# Parcel robot for apartment blocks

**Who needs it and why**
- Housing managers have parcels left in a basement store. Residents want them at their own door, with no staff on duty.
- We need a self-driving wheeled robot with a closed cargo box. It carries one parcel at a time inside the block's grounds and uses the lifts.

**Load and handover**
- Largest parcel 400 wide, 450 deep, 320 mm high and 25 kg; shortest box 100 mm.
- Takes in and hands over a parcel unaided, within 15 s of stopping.
- Wall ports are 450 mm wide and 350 mm high. Shelves will be built level with the cargo floor, which must lie 250 to 350 mm up.

**Driving**
- 6 km/h, ramps of 1:12, single sills of 10 mm, all fully loaded.
- 4 hours of work on a charge. Recharges itself at a floor dock within 8 hours.
- With the door shut, at most 700 wide, 850 long and 1,050 mm high, including anything that swings.
- At most 40 kg empty, so that two people can lift it.

**Safety**
- Stops before a stair at full speed, even if the drives fail. Stands on a ramp without power.
- The door's closing edge presses with no more than 75 N.
- A latching stop control at least 800 mm up, with a separate reset.
- A caretaker can push it by hand when it is stranded.

**Environment and service**
- Corridors, lifts and open courtyards, with rain and light frost.
- Wheels and battery can be changed with hand tools.

**Volume and cost**
- 50 a year, as a pilot series.
- Aim for a build cost of €8,000 each. Tooling must pay for itself within the first year's 50 robots.

---

## What a loaded run asks for

I allow 30 kg for the empty robot. My tally of the pieces comes nearer 35 kg, so I size the drive for 60 kg loaded. On a 1:12 ramp, gaining 0.5 m/s each second, it needs 49 N for the slope, 30 N to accelerate and about 9 N for rolling. That is 88 N.

The sills load the structure more than the ramp does. A wheel that strikes one at speed sees, by my estimate, 780 N backward.

## Two driven wheels, two castors and a rocker

The robot must turn inside a lift. Four driven wheels would drag sideways as it turns. With a grip of 0.7, 60 kg, a wheelbase of 505 mm and a track of 430, that takes about 6 N m a wheel, and two more motors. Two driven rear wheels and two free castors turn without the drag.

On a stiff frame, one of four wheels loses contact at a 10 mm sill. Springs soft enough to follow it, say 10 N/mm a wheel, would sink 6 mm under the parcel and spoil the level handover. So both driven forks hang on one cross tube that rocks on a central pin. It swings 1.5 degrees each way, and 430 mm of track × 0.026 lets one wheel stand 11 mm high or low.

The rocker's hub is S355 steel, 18 mm outside and 9 mm inside. The 780 N acts 215 mm to the side and 103.5 mm below the pin. The combined moment of 186 N m splits to both sides, which leaves 79 N m at the tube's rear face. Over a section modulus of 537 mm³ that is about 147 MPa of 355. The hub's weld there has still to be checked for fatigue.

## Hub motors without gears

The 88 N at a 75 mm radius is 3.3 N m a wheel. A gearless hub motor gives 3.5 N m rated and 8 N m peak. A geared motor would be smaller, but its teeth would take every sill's shock. From rest, with about 35 kg on the driven pair, a 10 mm sill takes 343 N × 37.4 mm / 2 = 6.4 N m a wheel, which is within the peak.

Each motor has a 4 N m spring brake. The ramp needs 1.8 N m to hold. The wheel turns on two 6001 bearings. The axle's flats sit in aluminium legs on both sides of the wheel, and the lead rises in a groove of the inner leg. Each castor swivels on a 17 mm kingpin in two 6003 bearings.

## A door that is also the bridge

The rear roller's axis lies 44 mm inside the box and the tail lamps stand 29.5 mm behind it, so a parcel must cross at least 73 mm to reach a shelf. One drop-down door of full height would bridge that, but it would reach about 325 mm out. I split the door 137 mm above its lower edge. The lower leaf then reaches 128 mm out, and the upper one runs in under the roof, all but about 35 mm.

The lower leaf drops 13 degrees past level. That brings five narrow belts on its inner face level with the cargo belt, at 292.5 mm. Only 53 mm stay undriven, so an 80 mm box always touches one belt.

- **Cargo belt:** 3 N m at a 16.5 mm radius gives 182 N. Sliding 25 kg at a friction of 0.35 takes 86 N.
- **Bridge roller:** 1.2 N m at 13.3 mm gives 90 N, which leaves little over the same 86 N.
- **Lower leaf:** about 1 kg within 110 mm needs at most 1.1 N m. Its worm motor is limited to about 2 N m, and a hub that slips at 2.8 N m protects the gear.
- **Upper leaf:** the motor's limit of 0.7 N m on pinions of 12.5 mm radius gives 56 N at the racks.

A solenoid bolt blocks one rack while the robot drives. Two beams and a zone sensor watch the doorway.

## Seeing stairs, and touching people

Sensors in the disc on the mast meet the floor 1.08 m ahead of the castors, even when these have swung forward. On its brakes alone and 0.1 s late, the robot slows at 107 N / 60 kg = 1.8 m/s² and stops in 0.95 m. Four more drop sensors look beside the castors and behind the tail.

Each bumper floats with 15 mm of travel in front of two safety edges. The robot must creep at 0.1 m/s near obstacles, because 15 mm cannot cushion a hit at full speed.

## Making fifty without heavy tools

The cost aim rules out injection moulds, whose price would rest on 50 robots.

- **Cargo shell:** rotationally moulded HDPE, 3 mm thick. Its size scatters, so the door has gaps of 3 to 4 mm and the sill is a separate aluminium extrusion.
- **Front housing and bumpers:** vacuum-formed ASA. Both housing halves come off one tool, with 1.5 degrees of draft.
- **Frame:** welded steel, mostly 20 × 20 × 1.5 tube.
- **Liner, leaves, underbody, deck and stand:** laser-cut 5052 aluminium, 1 to 2 mm thick, and folded, except for the flat deck.
- **Hubs, axles and pins:** turned. **Legs, crowns and tracks:** milled.
- **Pods, guards, lugs and belt beds:** printed PA12, which needs no tool.

Motors, bearings, belts, bumper lamps, sensors, computer and battery are bought.

## Power and cables

At an average of 80 W, a 25.6 V, 15 Ah pack runs 384 / 80 = 4.8 hours. It lies across the underbody, low between the axles. Two nickel-plated contacts under the nose take 3 A. The robot stays switched on and draws about 1 A of that, so a full charge takes about 7.5 hours, plus the taper at its end.

Looms drop from the boards in the front housing through one window in the deck and follow the frame. The mast's leads run inside it. The cargo unit is wired on the bench and joins the rest with one plug.

## Building and servicing it

Weld the frame, pin in the rocker, and hang the underbody. Bolt on the swivels and forks, then the bumpers, deck, stand and mast. Fit the battery and connect the boards. The finished cargo unit drops on to the rails, the shell goes over it, and two hand grips lock the shell. The front half of the housing and the underbody's covers come last.

A driven fork comes off with four bolts from below, once its lead is unplugged and the lead's tie on the rocker is cut. The battery is held by four screws from below and slides out sideways behind one cover.

## Check against the brief

The model still lacks the low guard around the castors, described below.

- **Parcel and payload:** the sizes are met. The largest parcel has 1.2 mm a side between the guides and 3 mm under the roof's screw heads. An 80 mm box crosses. With 25 kg the bridge roller has only 4 N in hand, so that is to be tested.
- **Handover in 15 s:** the time is met by calculation, at 0.1 + 2.1 + 1.9 + 6.3 = 10.4 s. Unaided work at a plain shelf is missed. The belts move only what rests on them, so the shelf must feed a parcel in, and needs rollers or a belt to take it fully out. Whether the buyer will build such shelves is still to be asked. The bridge motor's 1.2 N m is high for a 25 mm drum and must be confirmed before ordering.
- **Port and floor height:** met, with a leaf 412 mm wide and the belt at 292.5 mm. The open leaf hangs about 33 mm below the belt, too low to enter the port under a full-height parcel, so the shelf must start at the wall's face.
- **Speed and ramp:** met by calculation on the level and uphill. A steady climb at 6 km/h takes 58 N × 75 mm / 2 = 2.2 of 3.5 N m, and 3.3 while gaining speed. Downhill the robot must go slower, because of stairs.
- **Sills:** 11 mm of wheel travel meets the 10 mm. Impact at speed is to be tested.
- **Running time and charging:** 4.8 hours, met if the 80 W holds. Charging within 8 is not shown, since 7.5 hours rests on a guessed 1 A and omits the taper at the end. Both must be measured; if they take too long, the computer must sleep at the dock.
- **Size:** met, at 630 wide, 765 long and 921 mm high. The body is 507 mm wide. Guarding people's feet from the castors is missed, since castors turned sideways or forward reach past the bumpers. Before release, a low guard on the nose bumper must surround their swing and open the safety edges when it is pressed from ahead. The bumper's lower pegs sit 209 mm up, so a push at axle height, 75 mm, would tilt it and could jam them. How to guide the guard lower down has to be worked out and tested. The guard has 35 mm a side and 85 mm in length, and must clear sills, ramps, the floor dock and the drop sensors' view.
- **Lifts:** turning on the spot takes a circle of about 1.3 m, and more with the low guard. The cabins' size and the way to call a lift must be learnt from the buyer.
- **Mass:** about 35 of 40 kg by tally, without the low guard, to be weighed.
- **Stairs:** met by calculation driving forward on the level, with 0.13 m in hand. Backing and turning, the controller must keep to 0.4 m/s, since the other sensors look less far and the bumper pads take little. Down a 1:12 ramp the brakes alone need 1.6 m, so the controller must hold the robot to 1.2 m/s there. Missed at full speed on ramps, and open: it needs brakes of (60 kg × 1.52 m/s² + 49 N) × 75 mm / 2 = 5.3 N m, or the buyer's consent to the lower speed.
- **Holding on a ramp:** met, with 4 N m against 1.8 a wheel.
- **Door force:** met by the lower leaf, whose hub slips at 2.8 N m / 0.125 m = 22 N of the 75. Missed by the upper leaf. It has 56 N at the racks, but over its last 5 mm the edge drops ever more slowly, at the end only 0.19 mm for each mm of rack travel. There it can press with 56 N / 0.19 = 295 N, friction aside. The controller must hold the motor to less than a quarter of its limit there, or the linkage must change. Either is to be tested.
- **Stop control:** met, at 921 mm, with its own reset button.
- **Pushing by hand:** met with a key switch that lifts the brakes. With a flat battery it also needs a spare pack on the service socket.
- **Rain and frost:** to be tested.
- **Service:** met with hand tools. A castor takes longer, since its clamp screw lies behind the side band and needs a short-armed key, with 25 mm of room under the deck.
- **Cost and tooling:** not costed. Forming, rotational moulding, folded sheet and printing serve it. Parts, labour and tools must be priced against the €8,000 and the first 50 robots before release.
- **Bumps:** the pads take about 7 J by estimate, against 7.5 J at 0.5 m/s fully loaded. That is too much for them, so the controller must keep to 0.4 m/s in backing and turning. That brings 60 × 0.4² / 2 = 4.8 J. Driving forward, only the creep near obstacles spares the pads. To be tested.

design.py (build123d, millimetres) builds the pieces and their assembly, and ends with product, the parts list, where each made piece names the folder of its shop programs. Its other words: bodies: what moves as one, the first standing still; joins: how the copies of a body hold; joints: a tree, each at 0 in the pose drawn; stops: copies that meet at the end of a range; loops: pins that close a linkage; couples: gears, screws, belts and cables; rolls: how it runs on the floor; order: each copy with the way it comes from, and how far; show: about six seconds of the product at work; along: threaded on before the wire is fixed; bends: pressed aside as the other moves; carries: the load of its use; yearly: how many are made in a year; spec: the ratings, loads, sizes and flows of such a product; drives: what moves each axis; tools: tool points with their payload; harnesses: wires and cables with their ends, holds and runs, cut to length. Part 1 of 6:

FILE: design.py
"""Parcel robot for apartment blocks: two hub motors, two castors, and a cargo box with a powered two-leaf door and a belt.
x points to the right, y forward from the rear face of the cargo box, z up from the floor."""
import math
from functools import cache

from build123d import *


X, Y, Z = Vector(1, 0, 0), Vector(0, 1, 0), Vector(0, 0, 1)
SIDES = (-1, 1)  # left, right
CLEAR = {3: 3.4, 4: 4.5, 5: 5.5, 6: 6.6, 8: 9}  # ISO 273 clearance holes
CLINCH_HOLE = {3: 4.2, 4: 5.4, 5: 6.4}
STANDOFF_D = {3: 4.2, 4: 7.1}  # self-clinching standoffs
RIVET_NUT_HOLE, SMALL_RIVET_NUT_HOLE = 7, 5  # M5 and M3
SINK = 2.24  # ISO 10642 head, in diameters
LEAD_IN, EDGE_BREAK, GLUE_GAP = 0.5, 0.3, 0.2
THIN, SHEET, STEEL = 1.5, 2, 3  # aluminium covers, aluminium structure, steel plates
PARCEL = (400, 450, 320)  # the largest that it carries

# Wheels
WHEEL_D, TYRE_W, TYRE_SHOULDER = 150, 40, 12
TRACK, REAR_Y, FRONT_Y = 430, 105, 610
AXLE_Z = WHEEL_D / 2
HUB_D, HUB_HALF, HUB_WALL = 104, 21, 3
HUB_BORE, HUB_BOSS_D, HUB_SPIGOT = 92, 34, 3
HUB_IN, HUB_OUT = HUB_HALF - HUB_WALL, HUB_HALF + 1
HUB_SCREW_R, HUB_SCREWS, HUB_THREAD = 49, 6, 8
HUB_GLAND_D, HUB_GLAND = 89.5, 2  # O-ring 89.5 x 1.5, squeezed by a sixth
COVER_RECESS_D = 86
AXLE_D, BEARING_D, BEARING_W = 12, 28, 8  # bearing 6001
SEAT_R = (BEARING_D - 0.01) / 2  # M7: the outer rings turn under load
SEAL_D, SEAL_W = 19, 3  # lip seal 12 x 19 x 3
SEAT_Z = HUB_OUT - SEAL_W - BEARING_W
AXLE_FLATS, FLAT_RELIEF, SHOULDER_D, AXLE_THREAD = 10, 0.4, 16, 14
STATOR_D, STATOR_BORE, STACK = 82, 48, (-15, 5)

# Forks and swivels
LEG_IN, LEG_T, LEG_W, LEG_UP, LEG_DOWN, LEG_CORNER = 25, 10, 30, 78, 30, 8
LEG_POCKET, LEG_SCREW_Y, LEG_THREAD, LEG_GROOVE = 6, 9, 14, 7
CABLE_LEG_T, AXLE_LOCK_Z = 15, 4.5  # the lead's groove lies beyond a full axle seat
CROWN_W, CROWN_L, CROWN_T, CROWN_NOSE = 2 * (LEG_IN + LEG_T), 60, 10, 17
CROWN_TOP = AXLE_Z + LEG_UP + CROWN_T
CROWN_BORE_D, CROWN_BORE = 8, 4.4
LEG_SCREWS = [(i * (LEG_IN + LEG_T / 2), j * LEG_SCREW_Y) for i in SIDES for j in SIDES]
FORK_BOLTS = [(i * 27.5, j * 22) for i in SIDES for j in SIDES]  # beside the tyre, where a driver reaches them from below
TRAIL = 25
KINGPIN_Y = FRONT_Y + TRAIL
KINGPIN_D, SWIVEL_BEARING_D, SWIVEL_BEARING_W, KINGPIN_SHOULDER_D = 17, 35, 10, 21  # bearing 6003
PILOT_D, PILOT, COLLAR_D, COLLAR = 16, 2.5, 32, 4
SWIVEL_SEAT, SWIVEL_SPACER, KINGPIN_THREAD = 6, 45, 16
SWIVEL_TOP = SWIVEL_SEAT + 2 * SWIVEL_BEARING_W + SWIVEL_SPACER
SWIVEL_D, SWIVEL_FLANGE_D, SWIVEL_FLANGE, SWIVEL_LIP_D = 42, 64, 5, 32
SWIVEL_CAP_D, SWIVEL_CAP_STEP, SWIVEL_CAP = 36, 2, 4.5
SWIVEL_BOLTS = [(i * 19, j * 19) for i in SIDES for j in SIDES]

# Rocker: it carries both driven forks, and keeps them loaded while any one wheel stands up to 11 mm high or low
ROCKER, ROCKER_WALL, ROCKER_R, ROCKER_L, ROCKER_TRAVEL = 25, 2, 3, 410, 6
ROCKER_Z = CROWN_TOP + STEEL + ROCKER / 2
ROCKER_HUB_D, ROCKER_HUB_BORE, ROCKER_HUB_L, ROCKER_PIN_L = 18, 9, 138.5, 189  # a sill's 780 N on one wheel bends the hub to 150 MPa of 355
ROCKER_BUSH_D, ROCKER_BUSH_L, ROCKER_FLANGE_D, ROCKER_FLANGE = 10, 9, 15, 1  # flanged bush 8 x 10 x 10

# Frame
TUBE, TUBE_WALL, TUBE_R = 20, 1.5, 2
FRAME_Z = CROWN_TOP + STEEL + ROCKER_TRAVEL
FRAME_TOP = FRAME_Z + TUBE
RAIL_X, RAIL_Y = 219, (12, 556)
CROSS_Y, CROSS_HOLE_X = (22, 183, 497), 128
CARGO_SCREW_Y = (24, 250, 420)
BEAM_HALF, BEAM_L, BEAM_H = 240, 116, 18
BEAM_WINDOW = (220, 46, 58)  # width, length, middle
RIB_T, RIB_X, RIB_SLANT = 5, 210, 24
POST_D, POST_THREAD = 12, 16
POSTS = [(i * 135, y) for i in SIDES for y in (578, 640)]
SPEAKER_AT = (-165, 596)

DROP_SENSOR, BEAM_D = (22, 9, 7), 6
FAR_DROP, FAR_DIP, FAR_SPLAY = (36, 26, 4.5), 38, 13  # in the disc: they meet the floor 1.08 m ahead of the castors, 75 outside their track
NEAR_DIP, HOLDER_SEAT = 40, 5
SIDE_DROP = (230, 586)  # under the castor beam: over the swinging tyre, to 235 beside the kingpin
REAR_DROP, REAR_SPLAY = (180, 25), 25  # under the tail: to 260 behind the driven wheels, 50 outside their track

# Band
BAND_Z, BAND_TOP = FRAME_Z - THIN, 270
BAND_Y, WAIST_L, WAIST_X, POD_L, POD_X, POD_RETURN = 357.5, 265, 236, 170, 249, 9
BAND_SCREW_Y, BAND_TAB = (87.5, 167.5), 36  # from the band's middle
CAP_W = 30
CAP_BEAD = (2, 4)  # it keeps the foot of the shell's wall from spreading
BUMPER_W, BUMPER_H, BUMPER_DEPTH, BUMPER_Z, BUMPER_WALL = 506, 100, 31.5, 219, 2
BUMPER_CORNER, BUMPER_EDGE = 8, 6
BUMPER_DRAFT = 3
TAIL_Y, NOSE_Y = -25, 700
TAIL_RIM, NOSE_RIM, NOSE_WING = 19, 21, 44  # the rims are trimmed to these depths; the nose's wings slide over the band
TAIL_LAMP_D, RED_X, AMBER_X, TAIL_LAMP_Z = 46, 156, 202, 216
HEADLAMP_D, HEADLAMP_X, HEADLAMP_Z = 58, 149, 222
LAMP_THREAD, LAMP_HOLE, LAMP_STEM = 22, 22.3, 18  # M22 x 1.5 signal lamp mount
PANEL_W, PANEL_H, PANEL_R = 202, 100, 8
NECK_HALF = 139
BRACKET_H, BRACKET_T, BRACKET_BEND = 68, 3, 4  # a bracket yields at 2 kN
# Radars, scanner and cameras hold the speed to what stops short of the nearest thing, and to 0.1 m/s within 0.2 m of it, or if a radar falls silent.
# From that speed the robot stops in 13 mm, inside the 14 that a bumper has left once a safety edge has opened.
BUMPER_GAP, BUMPER_TRAVEL = 30, 15  # each bumper floats in front of its bracket
PEG_X, PEG_Y, PEG_PITCH, PEG_D, PEG_SHOULDER_D, PEG_FOOT = 118, 9, 38, 8, 13, (18, 56, 2)
PAD_X, PAD_BASE, PAD_TIP, PAD_H, PAD_T = 65, 50, 4, BUMPER_GAP + 1, 20
EDGE, EDGE_X, EDGE_LEAD_X = (58, 30, BUMPER_GAP), 93, 20  # two stand upright, past both rows of pegs: however the bumper tilts, it presses one
RADAR, RADAR_Y = (40, 24, 10), 22  # it looks through the plastic skin
NOSE_SCREW = (118, 650)
DECK_Y, DECK_HALF, DECK_R = (489, 680), 250, 20
DECK_TOP = BAND_TOP + SHEET
DECK_WINDOW = (230, 60, 608)  # width, length, middle
COAMING_H, COAMING_WALL, DECK_SEAL, DECK_SEAL_Y = 8, 2, (450, 8, 8), 496.5

# Underbody
BELLY_Z, SKIRT_TOP, SKIRT_DEPTH, SKIRT_T = 40.5, 167, 8, 1
FLOOR_Z = BELLY_Z + SKIRT_T
BAY_Y, BAY_W, BAY_L, BAY_FLANGE = 340, 356, 290, 22
TUB_W, TUB_L = 216, 142
SKIRT_SCREW = (35, 10)  # in from the side and from the end of the floor
BATTERY, BATTERY_HOLES = (270, 150, 70), (230, 110)
DRIVER, DRIVER_HOLES, DRIVER_Y = (150, 97, 31), (136, 60), 70
GROMMET_Z, GROMMET_HOLE = 78, 22
SWITCH_AT, FUSE_AT, SERVICE_AT = (40, 70), (-20, 62), (70, 26)  # on the front tub
RELEASE_AT, SERVICE_FUSE_AT, DIODE_AT = (32, 26), (40, 62), (0, 118)
TUB_NOTCH, DRAIN_D, DRAIN_AT = (56, 30), 6, (90, 24)  # the notch passes the rocker and the motors' leads
DOCK_Y, DOCK, CONTACT_X, DOCK_SCREW_X = 96, (110, 34, 6), 35, 10
CONTACT_D, CONTACT_T, CONTACT_SHANK, CONTACT_L, DOCK_COLLAR_D, DOCK_COLLAR = 24, 3, 7.8, 12, 14, 6

# Cargo box
BOX_W, BOX_L, BOX_H, BOX_R, SHELL_WALL = 472, 495, 400, 10, 3
BOX_RIM = 4
DOOR_W, DOOR_Z, SEAM_Z, DOOR_Y, DOOR_GAP = 414, (286, 646), 423.5, 2, 1
JAMB_GAP, SILL_GAP = 3, 4  # round the leaves, for the moulded shell's scatter and its shrinking in the cold
SILL_Z, LINTEL_Z = DOOR_Z[0] - SILL_GAP, DOOR_Z[1] + JAMB_GAP
SILL_L, SILL_SEAM = 398, 1  # a rail of its own, as a moulded strip so thin would not keep its shape
SILL_WALL, SILL_FLOOR, SILL_TIP_Y, SILL_EDGE = 1.8, 271, 33.5, 0.5
SILL_FOOT_Y, SILL_FOOT_Z, SILL_SCREW_Z = (12, 27), (233, 280), (240.5, 256.5)
SHELL_SPACERS = [(40, 385), (40, 535), (280, 330), (465, 385), (465, 535)]
DOOR_CORNER = 2.5
GRIP_L, GRIP_H, GRIP_R, GRIP_Z, GRIP_RIM = 180, 55, 5, 523, 4.5
GRIP_WALL, GRIP_PLAY = 2.5, 0.8  # the play, under the rim, takes up the moulded shell's scatter
GRIP_FLANGE, GRIP_SEAT = 4, 11
GRIP_SCREWS = [(k * 60, GRIP_H / 2 - 5) for k in (-1, 0, 1)] + [(i * 60, 5 - GRIP_H / 2) for i in SIDES]
LINER_X, LINER_Y, LINER_TOP, WALL_T = DOOR_W / 2, (6, 487), 660, 1
LINER_OUT = LINER_X + SHEET
JAMB_SEAL_W, JAMB_SEAL_T, JAMB_SQUEEZE = 8, 8, 2.1
LEAF_X = LINER_X - DOOR_GAP
LINER_WINDOWS, LINER_GROMMET, LINER_GROMMET_HOLE = (300, 240), (440, 648), 10
LINER_PANES, UPPER_PANES, WALL_PANE_Z = (232, 415), [(104, 535), (388, 535)], 520
DOOR_BEAMS = [(26, 455), (28, 321)]  # across the doorway, behind the upper leaf and just over the sill
CARGO_SENSOR_Z = 630  # on the front wall, above the largest parcel: it looks down on belt, sill and open leaf
ROOF_LIP, ROOF_NOTCH = 13, 20

# Cargo belt
ROLLER_D, ROLLER_TUBE_D, ROLLER_WALL, ROLLER_L, ROLLER_Y, ROLLER_Z = 30, 28, 1.5, 340, (44, 464), 276
ROLLER_PLUG, ROLLER_RIM, ROLLER_SHAFT_L, ROLLER_BAR = 12, 2, 444, 9
ROLLER_CROWN, ROLLER_CROWN_L = 0.5, 170  # a second turn of tape round the middle keeps the belt centred
TAKE_UP, JACK_BLOCK, JACK_Y, JACK_X, JACK_PITCH = (-3, 7), (12, 26, 12), 434, 7, 16  # 14 mm of belt, 1.5% of its length
BEARING_BOSS_D = 25
BELT_W, BELT_T = 330, 1.5
BED_TOP, BED_L, BED_SIDE, BED_END = ROLLER_Z + ROLLER_D / 2, 380, 306, 356
BED_Y = (sum(ROLLER_Y) + TAKE_UP[0]) / 2  # 2.5 clear of the rims of both rollers, with the belt slack
BELT_TOP = BED_TOP + BELT_T
BED_RIB = (407, 30, 20)
GUIDE, GUIDE_AT, GUIDE_RAMP = (390, 10, 5.8), (255, 315), 25
SHAFT_D, SHAFT_FLAT, FLANGE_BOLTS = 8, 3, 37  # flange bearing KFL08
MOTOR_Z, PULLEY_CENTRES, PULLEY_X, BELT_MOTOR_X = 226, 75, 174, 170  # toothed belt 230-5M-15
PULLEY_D, PULLEY_TEETH, PULLEY_FACE, PULLEY_RIM_D, PULLEY_RIM, PULLEY_HUB_D, PULLEY_HUB = 24.3, 16, 17, 28, 1.5, 17, 8  # HTD 5M
PULLEY_L = PULLEY_HUB + PULLEY_FACE + 2 * PULLEY_RIM
STUB_D, STUB_L, STUB_FOOT_D, STUB_FOOT, STUB_THREAD = 6, 15, 12, 4, 7
GUARD_R, GUARD_X, GUARD_L, GUARD_SCREWS = (14.7, 15.9), (-28.5, -6.5), 54, [(42, 8), (50, 8)]  # from the rear roller's axis at the liner
BELT_MOTOR_Y = ROLLER_Y[0] + math.sqrt(PULLEY_CENTRES ** 2 - (ROLLER_Z - MOTOR_Z) ** 2)
BELT_MOTOR_L, BELT_MOTOR_PCD, BELT_MOTOR_BOSS = 110.5, 28, 22

# Door mechanism: places as (y, z)
HINGE, CRANK_AXIS, CRANK_R, CRANK_T = (13, 298), (92, MOTOR_Z), 18, 8  # a parallelogram
LEAF_SWING = 103  # the lower leaf dips past level, which brings the belts on it level with the cargo belt
BRIDGE_D, BRIDGE_L, BRIDGE_AT, BRIDGE_FLATS = 25, 376, (5.5, 108.5), 6  # from the hinge
IDLER_AT, IDLER_D, IDLER_WALL, IDLER_L, IDLER_ROD = (-4.2, 24), 6, 1.4, 67, 3  # it leaves 53 mm undriven, so a box of 80 gets across
LANES, LANE_PITCH, LANE_W, LANE_BELT_W, LANE_BELT_T = 5, 75, 68, 66, 0.8  # the belts are stretched by 1%
LANE_DECK, LANE_TOE, LANE_SETBACK, DEAD_PLATE_DROP = 2, -7, 9.5, 0.6
NIP_GAP = 1  # wherever a belt runs in at a fixed edge
LEAD_RAMP, LEAD_TOP = (45, 100), 18  # on the leaf's cheeks: they centre a parcel that comes up to 5 mm aside
CRANK_HUB_R, CRANK_MAGNET, CRANK_MAGNET_D, CRANK_MOTOR_X = 13.5, 26, 6, -180.5
SLIP_D, SLIP_COLLAR_D, SLIP_COLLAR, SLIP_NUT_D, SLIP_NUT = 12, 22, 6, 20, 4  # it slips at 23 N on the leaf's edge
HEEL_L, HEEL_W, HORN_W, HORN_H, STOP_R, STOP_L, LINK_W, LINK_BOW = 32, 9, 15, 16, 28, 4, 9.5, 4.5
STOP_PINS = [tuple(Vector(HINGE) + Vector(HEEL_W + SHAFT_D / 2, -STOP_R).rotate(Axis.Z, LEAF_SWING))[:2],
             (HINGE[0] + HORN_W + SHAFT_D / 2, SEAM_Z)]  # lower leaf open, shut
WIRE_PIN_D, WIRE_PIN_PITCH, WIRE_PIN_L, WIRE_PIN_BORE = 6, 0.75, 6.5, 3.2  # the left hinge pin is hollow
HANGER, ARM_PIVOT, ARM_TIP, LEAF_TRAVEL = (20, 628), (42, 573), (13, 520), 150  # the leaf sweeps in to y 26.5, the parcel stays beyond 32
ARM_X, LINK_X, HANGER_PIN, LEAF_FLANGE, LEAF_CHEEK = 202.7, -203.8, 5, 14, 15
BUSH_D, BUSH_BORE, BUSH_FLANGE_D = 10, 8.1, 14
PIVOT_BORE = 8.2  # the acetal bushes close by 0.1 as they are pressed in
PIN_L, PIN_HEAD_D, PIN_HEAD = 4.4, 12, 1.2
MODULE, PINION_TEETH, BACKLASH, PINION_W, PINION_HUB_D, PINION_L = 1, 25, 0.1, 5.5, 18, 13.5
RACK_Y, RACK_W, RACK_H, RACK_PIN_Z, RACK_GAPS, RACK_MAGNET_Y = (13, 279), 6, 12, 7, 54, 36
RACK_Z = HANGER[1] - RACK_PIN_Z
PINION_AXIS = (270, RACK_Z + RACK_H - MODULE + MODULE * PINION_TEETH / 2)
PINION_X = LINER_OUT + 0.6
TRACK_L, TRACK_T, TRACK_BELOW, TRACK_ABOVE, TRACK_PLAY = 470, 8, 10, 15, 0.15
TRACK_WINDOW, TRACK_CORNER, TRACK_SCREWS = 76, 2, [(y, -5.5) for y in (-215, 0, 215)]
CROSS_SHAFT_X, CROSS_FLAT_L, COUPLING_L = (32, 223), 11, 22
CLIP_X, CLIP_D, CLIP_T = 203.2, 7, 0.9  # DIN 6799
WORM_BOX, WORM_END, WORM_CAN, WORM_OUT, WORM_THREAD = (58, 40, 33), 18, 52, 15, 6
WORM_HOLES = [(x, y) for x in (-35, 13) for y in (-15, 15)]
CARRIER_Y, CARRIER_DROP, FOOT_Y, FOOT_IN = (-22, 46), 25, (-9, 31), 16.5  # from a worm motor's axis
MAGNET_D, MAGNET_H, REED_OFFSET = 4, 3, 11  # at each stop the magnet faces the near end of its reed, not its middle
LOCK, LOCK_AXIS, LOCK_HOLES, LOCK_X = (30, 16, 14), 7.9, 15, -182
BOLT_D, BOLT_END, BOLT_STROKE = 5.5, 26, 7.3
LOCK_Y = RACK_Y[1] + 0.75 + BOLT_D / 2  # the bolt stands in the left rack's way

# Front housing and mast
HOUSING_W, HOUSING_L, HOUSING_H, HOUSING_R, MAST_Y = 354, 150, 394, 22, 610
HOUSING_DRAFT, HOUSING_CORNER, HOUSING_TRIM = 1.5, 24, 0.2  # two formed halves meet at the mast, and the front one comes off the boards
HOUSING_WALL = 2.5
HOUSING_SCREWS = [(i * x, y, 0) for x, y in ((135, -62), (100, 39)) for i in SIDES]  # from the mast's axis
LUG_Z, LUG_MAGNET_D, LUG_MAGNET_X, BLOCK_H = (340, 600), 10, -9, 14
FRAME_BACK_Y, STAND_HALF, STAND_DEPTH, STAND_H, STAND_FOOT = 560, 150, 92, 388, 26  # electronics stand
STAND_FACE = FRAME_BACK_Y + THIN
ROOF_Z, ROOF_FRONT, ROOF_SEAL_T, ROOF_SEAL_W, BRACE = 657.5, 50, 8, 16, (294, 24, 20)
COLLAR_W, COLLAR_SQUEEZE = 6.5, 1.8  # the roof seal round the mast
TIE_BAR_Y, TIE_BAR_Z, TIE_BAR_W = 602, 294, 16
LOOM_X = {"cargo": -100, "nose": -60, "tail": -24, "drive": 32, "battery": 70, "charge": 104}  # where each loom passes the deck
BOARD_Z, BOARD_H, BOARD_T, BOARD_LIFT, BOARD_INSET, BOARD_CORNER = 375, 110, 1.6, 10, 5, 3
CONTROLLER_X, CONTROLLER_W, POWER_X, POWER_W = -70, 140, 75, 130
COMPUTER, COMPUTER_HOLES, COMPUTER_AT = (110, 90, 50), (90, 100), (0, 485)
ROUTER, ROUTER_HOLES, ROUTER_AT = (83, 74, 25), (60, 84), (102, 600)
MAST_W, MAST_L, MAST_WALL, MAST_Z = 46, 76, 1.5, (575, 879)
CLAMP_Z, CLAMP_H, CLAMP_WALL, CLAMP_SCREW_X, CLAMP_EAR = (592, 640), 16, 5, 23, (34, 9)
EAR_D, EAR_X, EAR_Z, EAR_DEPTH, EAR_WALL, EAR_RIM, STALK_D, STALK_BLEND = 92, 207, 648, 20, 2, 3, 30, 6
EAR_SPIGOT_D, EAR_SCREW_Y, EAR_WIRE_D, EAR_SEAT = 24, 8.5, 8, 17
LED_D, LED_Z, LED_SCREW = 50, -2, 19
CAMERA_Z, CAMERA_H, CAMERA_BACK, CAMERA_FACE = 814, 116, 33, 78
LENSES, LENS_D, RING_T = ((30, 32), (-40, 25)), 18, 2  # height on the pod, and the ring's diameter
POD_WALL, POD_FLOOR, CAMERA_SEAT, POD_SCREW, CAMERA_SCREWS, MAST_WIRE_D = 2.5, 41, 60, 35, (14, -22), 14
DISC_D, DISC_H, DISC_WALL, DISC_EDGE, PLATE_D, PLATE_T = 124, 33, 3, 2, 104, 1
BUTTON_X, BUTTON_Y, BUTTON_HOLE = 24, -6, 16.2  # 16 mm panel buttons
SCANNER_D, SCANNER_EAR_Y, SCANNER_EAR_Z, DISC_SPIGOT, DISC_SCREW_X = 36, 22, 8, 18, 53


# ---- Features that many pieces share

def at(origin, z_dir=Z, x_dir=None):
    """A place whose z points along z_dir; if that is level, its y points up."""
    return Plane(origin, x_dir or (X if abs(z_dir.Z) == 1 else Z.cross(z_dir)), z_dir).location


def aim(heading, dip):
    """The way of a beam, turned from straight ahead toward the right, and tipped down."""
    return Y.rotate(Axis.X, -dip).rotate(Axis.Z, -heading)


def grid(pitch, z=0, middle=(0, 0)):
    return [(middle[0] + i * pitch[0] / 2, middle[1] + j * pitch[1] / 2, z) for i in SIDES for j in SIDES]


def ring(radius, count, z=0, start=0):
    return [Vector(radius, 0, z).rotate(Axis.Z, start + 360 * k / count) for k in range(count)]


def slab(xs, ys, zs, mode=Mode.ADD):
    with Locations((sum(xs) / 2, sum(ys) / 2, sum(zs) / 2)):
        Box(*(abs(b - a) for a, b in (xs, ys, zs)), mode=mode)


def boss(d, zs, points=((0, 0),), mode=Mode.ADD):
    with Locations(*[(*tuple(p)[:2], sum(zs) / 2) for p in points]):
        Cylinder(d / 2, abs(zs[1] - zs[0]), mode=mode)


def holes(d, way, depth, points):
    """Holes along way, reaching depth to both sides of each point."""
    with Locations(*[at(p, way) for p in points]):
        Cylinder(d / 2, 2 * depth, mode=Mode.SUBTRACT)


def groove(d, zs):
    """A groove round Z, down to that diameter."""
    with BuildSketch(Plane.XY.offset(zs[0])) as cut:
        Circle(d)
        Circle(d / 2, mode=Mode.SUBTRACT)
    extrude(cut.sketch, zs[1] - zs[0], mode=Mode.SUBTRACT)


def countersunk(d, point, way, depth):
    """A hole for an ISO 10642 screw, in the face that looks along way."""
    with Locations(at(point, way)):
        CounterSinkHole(CLEAR[d] / 2, SINK * d / 2, depth, 90)


def fold(a, b, back, way, t, r=None):
    """A square bend of inner radius r, or else t, along the outer corner a-b, between flats that run off along back and way."""
    a, b, outer = Vector(a), Vector(b), (r or t) + t
    with BuildSketch(Plane(a + (back + way) * outer, -back, back.cross(way))) as knee:
        Circle(outer)
        Circle(outer - t, mode=Mode.SUBTRACT)
        Rectangle(outer + t, outer + t, align=Align.MIN, mode=Mode.INTERSECT)
    extrude(knee.sketch, (b - a).length, dir=(b - a).normalized())


def flange(a, b, back, way, length, t, r=None):
    """A fold with a plain leg, whose length counts from the outer corner."""
    fold(a, b, back, way, t, r)
    slab(*zip(Vector(a) + way * ((r or t) + t), Vector(b) + way * length + back * t))


def channel(size, t):
    """A channel along x, its web under z = 0."""
    length, width, depth = size
    slab((-length / 2, length / 2), (2 * t - width / 2, width / 2 - 2 * t), (-t, 0))
    for i in SIDES:
        flange((-length / 2, i * width / 2, 0), (length / 2, i * width / 2, 0), -Y * i, -Z, depth, t)


def turned(profile):
    """Revolves (radius, z) points about Z."""
    with BuildSketch(Plane.XZ) as half:
        with BuildLine():
            Polyline(*profile, close=True)
        make_face()
    revolve(half.sketch, Axis.Z)


def lever(a, ra, b, rb):
    """Sketches two round ends and the tangents between them."""
    a, b = Vector(a), Vector(b)
    way, lean = (b - a).normalized(), math.degrees(math.acos((ra - rb) / (b - a).length))
    left, right = way.rotate(Axis.Z, lean), way.rotate(Axis.Z, -lean)
    with BuildLine() as rim:
        Line(a + right * ra, b + right * rb)
        ThreePointArc(b + right * rb, b + way * rb, b + left * rb)
        Line(b + left * rb, a + left * ra)
        ThreePointArc(a + left * ra, a - way * ra, a + right * ra)
    make_face(rim.edges())


# ---- Wheels, forks and swivels

def make_tyre():
    with BuildPart() as tyre:
        Cylinder(WHEEL_D / 2, TYRE_W)
        fillet(tyre.edges().filter_by(GeomType.CIRCLE), TYRE_SHOULDER)
        Hole(HUB_D / 2)
    return tyre.part


HUB_SEAT = [(SEAT_R + LEAD_IN, SEAT_Z), (SEAT_R, SEAT_Z + LEAD_IN), (SEAT_R, SEAT_Z + BEARING_W), (SEAL_D / 2, SEAT_Z + BEARING_W), (SEAL_D / 2, HUB_OUT)]
HUB_FACE = [(HUB_BOSS_D / 2, HUB_OUT), (HUB_BOSS_D / 2 + 1, HUB_HALF)]
SHELL_BORE = [(HUB_BORE / 2 + LEAD_IN, -HUB_IN), (HUB_BORE / 2, LEAD_IN - HUB_IN), (HUB_BORE / 2, STACK[1]),  # the magnet ring stops on this shoulder
              (COVER_RECESS_D / 2 + LEAD_IN, STACK[1]), (COVER_RECESS_D / 2, STACK[1] + LEAD_IN), (COVER_RECESS_D / 2, SEAT_Z)]
SHELL_RIM = [(HUB_D / 2 - LEAD_IN, HUB_HALF), (HUB_D / 2, HUB_HALF - LEAD_IN), (HUB_D / 2, -HUB_IN)]
COVER_R = HUB_D / 2 - 0.1
COVER_RIM = [(HUB_BOSS_D / 2, SEAT_Z), (HUB_BOSS_D / 2, HUB_IN - HUB_SPIGOT), (HUB_BORE / 2 - LEAD_IN, HUB_IN - HUB_SPIGOT),
             (HUB_BORE / 2 - 0.02, HUB_IN - HUB_SPIGOT + LEAD_IN),
             (HUB_BORE / 2 - 0.02, HUB_IN), (COVER_R, HUB_IN), (COVER_R, HUB_HALF - EDGE_BREAK), (COVER_R - EDGE_BREAK, HUB_HALF)]


def hub_recess():
    """Room for windings and brake, round the bearing boss."""
    with BuildSketch(Plane.XY.offset(SEAT_Z)) as recess:
        Circle(COVER_RECESS_D / 2)
        Circle(HUB_BOSS_D / 2, mode=Mode.SUBTRACT)
    extrude(recess.sketch, HUB_IN - SEAT_Z, mode=Mode.SUBTRACT)


def make_hub_shell():
    with BuildPart() as shell:
        turned(SHELL_BORE + HUB_SEAT + HUB_FACE + SHELL_RIM)
        hub_recess()
        holes(3, Z, HUB_THREAD, ring(HUB_SCREW_R, HUB_SCREWS, -HUB_IN))
    return shell.part


def make_hub_cover():
    with BuildPart() as cover:
        turned(HUB_SEAT + HUB_FACE + COVER_RIM[::-1])
        groove(HUB_GLAND_D, (HUB_IN - HUB_GLAND, HUB_IN))
        hub_recess()
        holes(CLEAR[3], Z, HUB_WALL, ring(HUB_SCREW_R, HUB_SCREWS, HUB_HALF))
    return cover.part


AXLE_HALF = LEG_IN + LEG_POCKET
AXLE_END = [(AXLE_D / 2 - LEAD_IN, AXLE_HALF), (AXLE_D / 2, AXLE_HALF - LEAD_IN), (AXLE_D / 2, SEAT_Z), (SHOULDER_D / 2, SEAT_Z)]
FLAT_START = LEG_IN - FLAT_RELIEF  # a fork leg bears on the axle's end alone, 2.35 clear of the hub's screws


def axle_flats(starts=(FLAT_START, FLAT_START)):
    for i in SIDES:
        for j, start in zip(SIDES, starts):
            slab((i * AXLE_FLATS / 2, i * AXLE_D), (-AXLE_D, AXLE_D), (j * start, j * CROWN_W), Mode.SUBTRACT)


def make_front_axle():
    with BuildPart() as axle:
        turned([(0, AXLE_HALF), *AXLE_END, *[(r, -z) for r, z in AXLE_END[::-1]], (0, -AXLE_HALF)])
        axle_flats()
        holes(5, Z, AXLE_THREAD, [(0, 0, i * AXLE_HALF) for i in SIDES])
    return axle.part


def leg_blank(top=LEG_UP, thickness=LEG_T):
    with BuildPart() as blank:
        slab((-LEG_W / 2, LEG_W / 2), (-LEG_DOWN, top), (0, thickness))
        fillet(blank.edges().filter_by(Axis.Z).group_by(Axis.Y)[0], LEG_CORNER)
    return blank.part


def axle_seat():
    """Takes the axle by its flats, which lie level and bear the load."""
    with BuildSketch() as seat:
        RectangleRounded(AXLE_D + 0.1, AXLE_FLATS + 0.1, 2.75)
    return seat.sketch


LEG_TAPS = [(i * LEG_SCREW_Y, LEG_UP, LEG_T / 2) for i in SIDES]


def make_fork_leg():
    with BuildPart() as leg:
        add(leg_blank())
        extrude(axle_seat(), LEG_POCKET, mode=Mode.SUBTRACT)
        countersunk(5, (0, 0, LEG_T), Z, LEG_T)
        holes(4, Y, LEG_THREAD, LEG_TAPS)
    return leg.part


def make_cable_leg():
    """The inner leg of a driven wheel: the motor's lead rises in its groove, and a set screw presses the axle's flat on to its seat."""
    with BuildPart() as leg:
        add(leg_blank(thickness=CABLE_LEG_T))
        extrude(axle_seat(), CABLE_LEG_T, mode=Mode.SUBTRACT)
        slab((-LEG_GROOVE / 2, LEG_GROOVE / 2), (0, LEG_UP), (CABLE_LEG_T - LEG_GROOVE, CABLE_LEG_T), Mode.SUBTRACT)
        holes(4, Y, LEG_THREAD, LEG_TAPS)
        holes(5, Y, LEG_DOWN, [(0, -LEG_DOWN, AXLE_LOCK_Z)])
    return leg.part


def fork_seat(thickness):
    """The outline that rear crown and fork plate share."""
    with BuildPart() as seat:
        with BuildSketch():
            RectangleRounded(CROWN_W, CROWN_L, 6)
        extrude(amount=-thickness)
    return seat.part


def leg_screw_seats():
    with Locations(*LEG_SCREWS):
        CounterBoreHole(CLEAR[4] / 2, CROWN_BORE_D / 2, CROWN_BORE, CROWN_T)


def make_rear_crown():
    with BuildPart() as crown:
        add(fork_seat(CROWN_T))
        leg_screw_seats()
        holes(CLEAR[5], Z, CROWN_T, FORK_BOLTS)
    return crown.part


def make_fork_plate():
    """Welded under the rocker's end; it meets the rail at the end of the travel."""
    with BuildPart() as plate:
        add(fork_seat(STEEL))
        holes(CLINCH_HOLE[5], Z, STEEL, FORK_BOLTS)
    return plate.part


def castor_blank():
    with BuildPart() as blank:
        with BuildSketch() as plan:
            Rectangle(CROWN_W, LEG_W)
            with Locations((0, (TRAIL + CROWN_NOSE - LEG_W / 3) / 2)):
                SlotOverall(TRAIL + CROWN_NOSE + LEG_W / 3, 2 * CROWN_NOSE, rotation=90)
            fillet([v for v in plan.vertices() if abs(v.Y - LEG_W / 2) < 0.1 and abs(v.X) < LEG_IN], 8)
        extrude(amount=-CROWN_T)
    return blank.part


def make_castor_crown():
    with BuildPart() as crown:
        add(castor_blank())
        leg_screw_seats()
        holes(PILOT_D, Z, PILOT + 0.3, [(0, TRAIL)])
        countersunk(8, (0, TRAIL, -CROWN_T), -Z, CROWN_T)
    return crown.part


KINGPIN_TOP = SWIVEL_TOP - 0.3  # the cap clamps the inner rings
KINGPIN_STEM = [(KINGPIN_D / 2 - 1, KINGPIN_TOP), (KINGPIN_D / 2, KINGPIN_TOP - 1), (KINGPIN_D / 2, SWIVEL_SEAT), (KINGPIN_SHOULDER_D / 2, SWIVEL_SEAT),
                (KINGPIN_SHOULDER_D / 2, COLLAR), (COLLAR_D / 2, COLLAR)]
KINGPIN_FOOT = [(PILOT_D / 2 - LEAD_IN, -PILOT), (PILOT_D / 2 - 0.02, LEAD_IN - PILOT), (PILOT_D / 2 - 0.02, 0), (COLLAR_D / 2, 0)]


def make_kingpin():
    with BuildPart() as pin:
        turned([(0, KINGPIN_TOP), *KINGPIN_STEM, *KINGPIN_FOOT[::-1], (0, -PILOT)])
        holes(6, Z, KINGPIN_THREAD, [(0, 0, KINGPIN_TOP)])
        holes(8, Z, KINGPIN_THREAD, [(0, 0, -PILOT)])
    return pin.part


SWIVEL_SHOULDER = FRAME_TOP - CROWN_TOP
SWIVEL_END, SWIVEL_SEAT_R = SWIVEL_TOP + 1, (SWIVEL_BEARING_D - 0.01) / 2
LOWER_SEAT, UPPER_SEAT = ([(SWIVEL_SEAT_R + LEAD_IN, mouth), (SWIVEL_SEAT_R, mouth + way * LEAD_IN), (SWIVEL_SEAT_R, floor), (SWIVEL_LIP_D / 2, floor)]
                          for mouth, floor, way in ((SWIVEL_SEAT, SWIVEL_SEAT + SWIVEL_BEARING_W, 1), (SWIVEL_END, SWIVEL_TOP - SWIVEL_BEARING_W - 0.1, -1)))
SWIVEL_BELOW = [(SWIVEL_D / 2 - LEAD_IN, SWIVEL_SEAT), (SWIVEL_D / 2, SWIVEL_SEAT + LEAD_IN), (SWIVEL_D / 2, SWIVEL_SHOULDER),
                (SWIVEL_FLANGE_D / 2, SWIVEL_SHOULDER)]
SWIVEL_ABOVE = [(SWIVEL_D / 2 - LEAD_IN, SWIVEL_END), (SWIVEL_D / 2, SWIVEL_END - LEAD_IN), (SWIVEL_D / 2, SWIVEL_SHOULDER + SWIVEL_FLANGE),
                (SWIVEL_FLANGE_D / 2, SWIVEL_SHOULDER + SWIVEL_FLANGE)]


def make_swivel_housing():
    with BuildPart() as housing:
        turned(LOWER_SEAT + UPPER_SEAT[::-1] + SWIVEL_ABOVE + SWIVEL_BELOW[::-1])
        holes(CLEAR[5], Z, SWIVEL_END, SWIVEL_BOLTS)
    return housing.part


SPACER_BORE, SPACER_COLLAR_D = KINGPIN_D + 0.5, SWIVEL_LIP_D - 1
SPACER_END = [(KINGPIN_SHOULDER_D / 2, SWIVEL_SPACER / 2), (KINGPIN_SHOULDER_D / 2, 1.5), (SPACER_COLLAR_D / 2, 1.5)]


def make_swivel_spacer():
    """Its collar keeps it in line for the kingpin."""
    half = [(SPACER_BORE / 2, SWIVEL_SPACER / 2), *SPACER_END]
    with BuildPart() as spacer:
        turned(half + [(r, -z) for r, z in half[::-1]])
    return spacer.part


SWIVEL_CAP_RIM = [(KINGPIN_SHOULDER_D / 2, 0), (KINGPIN_SHOULDER_D / 2, SWIVEL_CAP_STEP), (SWIVEL_CAP_D / 2, SWIVEL_CAP_STEP),
                  (SWIVEL_CAP_D / 2, SWIVEL_CAP)]


def make_swivel_cap():
    """Clamps the inner rings; its rim covers the upper bearing."""
    with BuildPart() as cap:
        turned([(CLEAR[6] / 2, 0), *SWIVEL_CAP_RIM, (CLEAR[6] / 2, SWIVEL_CAP)])
    return cap.part


# ---- Frame

def square_tube(plane, length, size=TUBE, wall=TUBE_WALL, corner=TUBE_R):
    with BuildSketch(plane) as section:
        RectangleRounded(size, size, corner)
        RectangleRounded(size - 2 * wall, size - 2 * wall, corner - wall, mode=Mode.SUBTRACT)
    extrude(section.sketch, length / 2, both=True)


RAIL_L, RAIL_MID, CROSS_L = RAIL_Y[1] - RAIL_Y[0], sum(RAIL_Y) / 2, 2 * RAIL_X - TUBE
BAND_SCREWS = [BAND_Y + i * y for i in SIDES for y in BAND_SCREW_Y]
RAIL_HOLES = [(0, y - RAIL_MID, TUBE / 2) for y in CARGO_SCREW_Y] + [(0, y - RAIL_MID, -TUBE / 2) for y in BAND_SCREWS]
CROSS_HOLES, PAD_HOLES = ([(i * x, 0, TUBE / 2) for i in SIDES] for x in (CROSS_HOLE_X, PAD_X))
PIVOT_HOLE, ROCKER_PIN_Y = (0, TUBE / 2, ROCKER_Z - FRAME_Z - TUBE / 2), sum(CROSS_Y[:2]) / 2


def make_rail():
    with BuildPart() as rail:
        square_tube(Plane.XZ, RAIL_L)
        holes(RIVET_NUT_HOLE, Z, TUBE_WALL, RAIL_HOLES)
    return rail.part


def make_cross_member():
    with BuildPart() as member:
        square_tube(Plane.YZ, CROSS_L)
        holes(RIVET_NUT_HOLE, Z, TUBE, CROSS_HOLES)
        holes(RIVET_NUT_HOLE, Z, TUBE_WALL, PAD_HOLES)
        holes(BUSH_BORE, Y, TUBE, [PIVOT_HOLE])
    return member.part


def make_rocker():
    with BuildPart() as rocker:
        square_tube(Plane.YZ, ROCKER_L, ROCKER, ROCKER_WALL, ROCKER_R)
        holes(ROCKER_HUB_D, Y, ROCKER, [(0, 0, 0)])
    return rocker.part


ROCKER_SEAT = [(r, ROCKER_HUB_L / 2 - depth) for r, depth in ((ROCKER_BUSH_D / 2 + LEAD_IN, 0), (ROCKER_BUSH_D / 2, LEAD_IN),
                                                              (ROCKER_BUSH_D / 2, ROCKER_BUSH_L + 1), (ROCKER_HUB_BORE / 2, ROCKER_BUSH_L + 1.5))]


def make_rocker_hub():
    half = [(ROCKER_HUB_D / 2, ROCKER_HUB_L / 2), *ROCKER_SEAT]
    with BuildPart() as hub:
        turned(half + [(r, -z) for r, z in half[::-1]])
    return hub.part


ROCKER_GROOVE = [(CROSS_Y[1] - CROSS_Y[0] + TUBE) / 2 + 0.2 + z for z in (0, CLIP_T + 0.1)]


def make_rocker_pin():
    with BuildPart() as pin:
        Cylinder(SHAFT_D / 2, ROCKER_PIN_L)
        chamfer(pin.edges().filter_by(GeomType.CIRCLE), LEAD_IN)
        groove(CLIP_D, ROCKER_GROOVE)
        groove(CLIP_D, [-z for z in ROCKER_GROOVE[::-1]])
    return pin.part


def on_beam(points):
    return [(x, y - RAIL_Y[1], 0) for x, y in points]


KINGPINS = [(i * TRACK / 2, KINGPIN_Y) for i in SIDES]
NOSE_SCREWS = [(i * x, NOSE_SCREW[1]) for x in (NOSE_SCREW[0], PAD_X) for i in SIDES]
DRIVER_WAYS, DRIVER_WAY_D = [(x, MAST_Y + y) for x, y, _ in HOUSING_SCREWS[2:]], 10  # to the screws of the housing's front half


def make_castor_beam():
    half, bend = RAIL_X + TUBE / 2, 2 * STEEL
    with BuildPart() as beam:
        with BuildSketch() as web:
            with Locations((0, BEAM_L / 2)):
                Rectangle(2 * BEAM_HALF, BEAM_L - 2 * bend)
            chamfer(web.vertices(), 8)
            with Locations((0, BEAM_WINDOW[2])):
                RectangleRounded(*BEAM_WINDOW[:2], 12, mode=Mode.SUBTRACT)
        extrude(amount=-STEEL)
        flange((-half, 0, 0), (half, 0, 0), Y, -Z, TUBE, STEEL)
        flange((-half, BEAM_L, 0), (half, BEAM_L, 0), -Y, -Z, BEAM_H, STEEL)
        holes(SWIVEL_D + 0.3, Z, STEEL, on_beam(KINGPINS))
        holes(CLEAR[5], Z, STEEL, on_beam(POSTS + [(x + dx, y + dy) for x, y in KINGPINS for dx, dy in SWIVEL_BOLTS]))
        holes(RIVET_NUT_HOLE, Z, STEEL, on_beam(NOSE_SCREWS))
        holes(DRIVER_WAY_D, Z, STEEL, on_beam(DRIVER_WAYS))
        holes(32, Z, STEEL, on_beam([SPEAKER_AT]))
    return beam.part


RIB_L = math.floor((BEAM_L - 2 * STEEL - RIB_T * math.sin(math.radians(RIB_SLANT))) / math.cos(math.radians(RIB_SLANT)) * 2) / 2


def make_beam_rib():
    """Carries the rail's bending on under the beam, past the swivel. Its front end rises clear of the nose bumper's rim."""
    with BuildPart() as rib:
        slab((-RIB_L / 2, RIB_L / 2), (STEEL - TUBE, 0), (-RIB_T / 2, RIB_T / 2))
        chamfer(rib.edges().filter_by(Axis.Z).group_by(Axis.Y)[-1], STEEL)
        underside = rib.faces().sort_by(Axis.Y)[0]
        chamfer(underside.edges().sort_by(Axis.X)[-1], 24, STEEL, reference=underside)
    return rib.part


POST_L = BAND_TOP - FRAME_TOP


def make_deck_post():
    with BuildPart() as post:
        boss(POST_D, (0, POST_L))
        chamfer(post.edges().filter_by(GeomType.CIRCLE), LEAD_IN)
        holes(5, Z, POST_THREAD, [(0, 0, 0), (0, 0, POST_L)])
    return post.part


def make_deck():
    """Its origin lies under the mast."""
    with BuildPart() as deck:
        slab((-DECK_HALF, DECK_HALF), [y - MAST_Y for y in DECK_Y], (0, SHEET))
        fillet(deck.edges().filter_by(Axis.Z).group_by(Axis.Y)[-1], DECK_R)
        fillet(deck.edges().filter_by(Axis.Z).group_by(Axis.Y)[0], 3)
        with BuildSketch(), Locations((0, DECK_WINDOW[2] - MAST_Y)):
            RectangleRounded(*DECK_WINDOW[:2], 12)
        extrude(amount=SHEET, mode=Mode.SUBTRACT)
        holes(CLEAR[5], Z, SHEET, [(x, y - MAST_Y) for x, y in POSTS])
        holes(CLEAR[4], Z, SHEET, HOUSING_SCREWS)
    return deck.part


def make_deck_coaming():
    """Keeps water on the deck out of its window, and the looms off the window's edge."""
    window = lambda grow: RectangleRounded(DECK_WINDOW[0] + 2 * grow, DECK_WINDOW[1] + 2 * grow, 12 + grow)
    with BuildPart() as coaming:
        for grow, height in ((3, 1.5), (-0.3, COAMING_H), (-0.3, -SHEET)):
            with BuildSketch():
                window(grow)
            extrude(amount=height)
        with BuildSketch():
            window(-COAMING_WALL)
        extrude(amount=COAMING_H, both=True, mode=Mode.SUBTRACT)
    return coaming.part


def make_deck_seal():
    """Keeps water on the deck from running back under the cargo shell."""
    with BuildPart() as seal:
        Box(*DECK_SEAL, align=(Align.CENTER, Align.CENTER, Align.MIN))
    return seal.part

# ---- Band

def make_side_band():
    """Waist and two wheel pods; the same piece serves both sides."""
    h, step, bend, screw_x = BAND_TOP - BAND_Z, POD_X - WAIST_X, 2 * THIN, RAIL_X - WAIST_X
    reach = 9 - screw_x
    with BuildPart() as band:
        slab((-THIN, 0), (THIN - WAIST_L / 2, WAIST_L / 2 - THIN), (bend, h))
        flange((0, 20 - WAIST_L / 2, 0), (0, WAIST_L / 2 - 20, 0), Z, -X, reach, THIN)
        for i in SIDES:
            near, far, tab = i * WAIST_L / 2, i * (WAIST_L / 2 + POD_L), i * BAND_SCREW_Y[1]
            flange((-THIN, near + i * THIN, bend), (-THIN, near + i * THIN, h), -Y * i, X, step - THIN, THIN)
            flange((step, near, bend), (step, near, h), -X, Y * i, POD_L - bend, THIN)
            flange((step, far, bend), (step, far, h), -Y * i, -X, POD_RETURN, THIN)
            flange((step, tab - BAND_TAB / 2, 0), (step, tab + BAND_TAB / 2, 0), Z, -X, reach + step, THIN)
        holes(CLEAR[6], Z, THIN, [(screw_x, y - BAND_Y) for y in BAND_SCREWS])
    return band.part


def make_pod_cap():
    """The black top of a rear wheel pod, on which the cargo shell stands."""
    inset, bead = THIN + 0.2, BOX_W / 2 - POD_X
    with BuildPart() as cap:
        slab((-CAP_W, 0), (-POD_L / 2, POD_L / 2), (0, SHEET))
        fillet(cap.edges().filter_by(Axis.Z), 3)
        slab((bead, bead + CAP_BEAD[0]), (5 - POD_L / 2, POD_L / 2 - 5), (SHEET, SHEET + CAP_BEAD[1]))
        slab((-inset - 3, -inset), (5 - POD_L / 2, POD_L / 2 - 5), (-20, 0))  # bonded inside the pod
        with BuildSketch(*[Plane.XZ.offset(k * POD_L / 3) for k in (-1, 0, 1)]):
            Polygon((-CAP_W + 8, 0), (-inset - 3, -20), (-inset - 3, 0), align=None)
        extrude(amount=1, both=True)
    return cap.part


def bumper_body(inset=0, depth=BUMPER_DEPTH):
    taper = 2 * BUMPER_DEPTH * math.tan(math.radians(BUMPER_DRAFT))
    with BuildPart() as body:
        with BuildSketch(Plane.XY.offset(-inset)):
            RectangleRounded(BUMPER_W - taper - 2 * inset, BUMPER_H - taper - 2 * inset, BUMPER_CORNER - inset)
        extrude(amount=inset - depth, taper=-BUMPER_DRAFT)
        fillet(body.faces().sort_by(Axis.Z)[-1].edges(), BUMPER_EDGE - inset)
    return body.part


TAIL_LAMPS = [(i * x, TAIL_LAMP_Z - BUMPER_Z) for x in (RED_X, AMBER_X) for i in SIDES]
HEADLAMPS = [(i * HEADLAMP_X, HEADLAMP_Z - BUMPER_Z) for i in SIDES]


def make_tail_bumper():
    """A neck in the middle of its top reaches under the sill."""
    trim = (-BUMPER_DEPTH, -TAIL_RIM)
    with BuildPart() as bumper:
        add(bumper_body())
        add(bumper_body(BUMPER_WALL, BUMPER_DEPTH + 1), mode=Mode.SUBTRACT)
        slab((-NECK_HALF, NECK_HALF), (-BUMPER_H, 0), trim, Mode.SUBTRACT)
        for i in SIDES:
            slab((i * NECK_HALF, i * BUMPER_W), (-BUMPER_H, BUMPER_H), trim, Mode.SUBTRACT)
        holes(LAMP_HOLE, Z, BUMPER_WALL, TAIL_LAMPS)
    return bumper.part


WING_HALF = BUMPER_H / 2 - BUMPER_CORNER


def make_nose_bumper():
    with BuildPart() as bumper:
        add(bumper_body(0, NOSE_WING))
        add(bumper_body(BUMPER_WALL, NOSE_WING + 1), mode=Mode.SUBTRACT)
        for i in SIDES:
            slab((-BUMPER_W, BUMPER_W), (i * WING_HALF, i * BUMPER_H), (-NOSE_WING, -NOSE_RIM), Mode.SUBTRACT)
        holes(LAMP_HOLE, Z, BUMPER_WALL, HEADLAMPS)
    return bumper.part


PEGS = grid((2 * PEG_X, PEG_PITCH), middle=(0, PEG_Y))
WEB_SETBACK = BUMPER_WALL + BUMPER_GAP


def make_bumper_carrier():
    """Bonded inside a bumper. Its two pegs slide in the bracket until their shoulders meet it."""
    pegs = [(0, i * PEG_PITCH / 2, -BUMPER_GAP - BRACKET_T) for i in SIDES]
    with BuildPart() as carrier:
        Box(*PEG_FOOT, align=(Align.CENTER, Align.CENTER, Align.MAX))
        boss(PEG_SHOULDER_D, (BUMPER_TRAVEL - BUMPER_GAP, 0), pegs)
        boss(PEG_D, (-BUMPER_GAP - BRACKET_T, 0), pegs)
        chamfer(carrier.edges().group_by(Axis.Z)[0], 0.3)
        holes(2.3, Z, BUMPER_GAP, pegs)
    return carrier.part


def make_bumper_pad():
    """A wedge of cellular polyurethane: its tip holds the bumper out lightly, and it stiffens into a buffer as it is squeezed."""
    with BuildPart() as pad:
        with BuildSketch():
            Polygon((-PAD_BASE / 2, 0), (PAD_BASE / 2, 0), (PAD_TIP / 2, PAD_H), (-PAD_TIP / 2, PAD_H), align=None)
        extrude(amount=PAD_T)
    return pad.part


def bumper_bracket(screw_x, reach):
    """A web behind the bumper, which guides it and carries pads, safety edges and radar, and a foot on the frame."""
    half, low = screw_x + 10, FRAME_TOP - BUMPER_Z
    with BuildSketch() as web:
        with Locations((0, low + BRACKET_H)):
            Rectangle(2 * half, BRACKET_H - BRACKET_BEND - BRACKET_T, align=(Align.CENTER, Align.MAX))
        fillet(web.vertices().group_by(Axis.Y)[-1], 5)
        with Locations((0, RADAR_Y)):
            RectangleRounded(RADAR[0] - 8, RADAR[1] - 8, 3, mode=Mode.SUBTRACT)
        with Locations((0, PEG_Y + 4)), GridLocations(75, 0, 2, 1):
            RectangleRounded(24, 40, 8, mode=Mode.SUBTRACT)
    extrude(web.sketch, -BRACKET_T)
    flange((-half, low, 0), (half, low, 0), Y, -Z, reach + 11, BRACKET_T, BRACKET_BEND)
    holes(PEG_D + 0.6, Z, BRACKET_T, PEGS + [(i * EDGE_X, PEG_Y + EDGE_LEAD_X) for i in SIDES])
    holes(CLEAR[5], Y, BRACKET_T, [(i * x, low, -reach) for x in (screw_x, PAD_X) for i in SIDES])


def make_tail_bracket():
    with BuildPart() as bracket:
        bumper_bracket(CROSS_HOLE_X, CROSS_Y[0] - TAIL_Y - WEB_SETBACK)
    return bracket.part


def make_nose_bracket():
    web_y = NOSE_Y - WEB_SETBACK
    with BuildPart() as bracket:
        bumper_bracket(NOSE_SCREW[0], web_y - NOSE_SCREW[1])
        holes(DRIVER_WAY_D, Y, BRACKET_T, [(x, FRAME_TOP - BUMPER_Z, y - web_y) for x, y in DRIVER_WAYS])
    return bracket.part


def make_sensor_holder():
    """Bonded on by its top, it tips a sensor away from that face, along y."""
    with BuildPart() as holder:
        slab((-DROP_SENSOR[0] / 2, DROP_SENSOR[0] / 2), (-10, 8), (-2 * HOLDER_SEAT, 0))
        with Locations(at((0, 0, -HOLDER_SEAT), aim(0, NEAR_DIP)) * Pos(0, DROP_SENSOR[1] / 2 + GLUE_GAP)):
            Box(40, 20, 20, align=(Align.CENTER, Align.MAX, Align.MIN), mode=Mode.SUBTRACT)
    return holder.part


def make_number_panel():
    """Plastic, so that the radar sees through it."""
    with BuildPart() as panel:
        with BuildSketch():
            RectangleRounded(PANEL_W, PANEL_H, PANEL_R)
        extrude(amount=THIN)
    return panel.part


# ---- Underbody

BAY_NUTS = grid((BAY_W - 2 * SKIRT_SCREW[1], BAY_L - 2 * SKIRT_SCREW[0]))
TUB_NUTS = [(i * (TUB_W / 2 - SKIRT_SCREW[0]), TUB_L - SKIRT_SCREW[1], 0) for i in SIDES]


def make_battery_bay():
    h, half, bend = FRAME_Z - FLOOR_Z, BAY_W / 2, 2 * THIN
    with BuildPart() as bay:
        slab((-half, half), (bend - BAY_L / 2, BAY_L / 2 - bend), (0, THIN))
        for i in SIDES:
            outer, inner = i * BAY_L / 2, i * (BAY_L / 2 - THIN)
            flange((-half, outer, 0), (half, outer, 0), -Y * i, Z, h - bend, THIN)
            flange((-half, inner, h), (half, inner, h), -Z, Y * i, BAY_FLANGE + THIN, THIN)
        holes(CLEAR[6], Z, THIN, grid((2 * CROSS_HOLE_X, CROSS_Y[2] - CROSS_Y[1]), h))
        holes(CLEAR[5], Z, THIN, grid(BATTERY_HOLES))
        holes(CLINCH_HOLE[4], Z, THIN, BAY_NUTS)
        holes(GROMMET_HOLE, Y, THIN, [(0, BAY_L / 2, GROMMET_Z - FLOOR_Z)])
    return bay.part


def tub():
    """A channel whose end flanges are spot-welded to the battery bay."""
    h, bend = SKIRT_TOP - FLOOR_Z, 2 * THIN
    slab((bend - TUB_W / 2, TUB_W / 2 - bend), (bend, TUB_L), (0, THIN))
    for i in SIDES:
        x = i * TUB_W / 2
        flange((x, bend, 0), (x, TUB_L, 0), -X * i, Z, h, THIN)
        flange((x, 0, 2 * bend), (x, 0, h), Y, -X * i, 20, THIN)
    holes(CLINCH_HOLE[4], Z, THIN, TUB_NUTS)
    holes(DRAIN_D, Z, THIN, [(i * DRAIN_AT[0], DRAIN_AT[1]) for i in SIDES])


def make_rear_tub():
    with BuildPart() as rear:
        tub()
        holes(CLEAR[4], Z, THIN, grid(DRIVER_HOLES, middle=(0, DRIVER_Y)))
        with BuildSketch(Plane.YZ), Locations((BAY_Y - BAY_L / 2 - REAR_Y - 8, SKIRT_TOP - FLOOR_Z)):
            RectangleRounded(TUB_NOTCH[0], 2 * TUB_NOTCH[1], 10)
        extrude(amount=TUB_W, both=True, mode=Mode.SUBTRACT)
    return rear.part
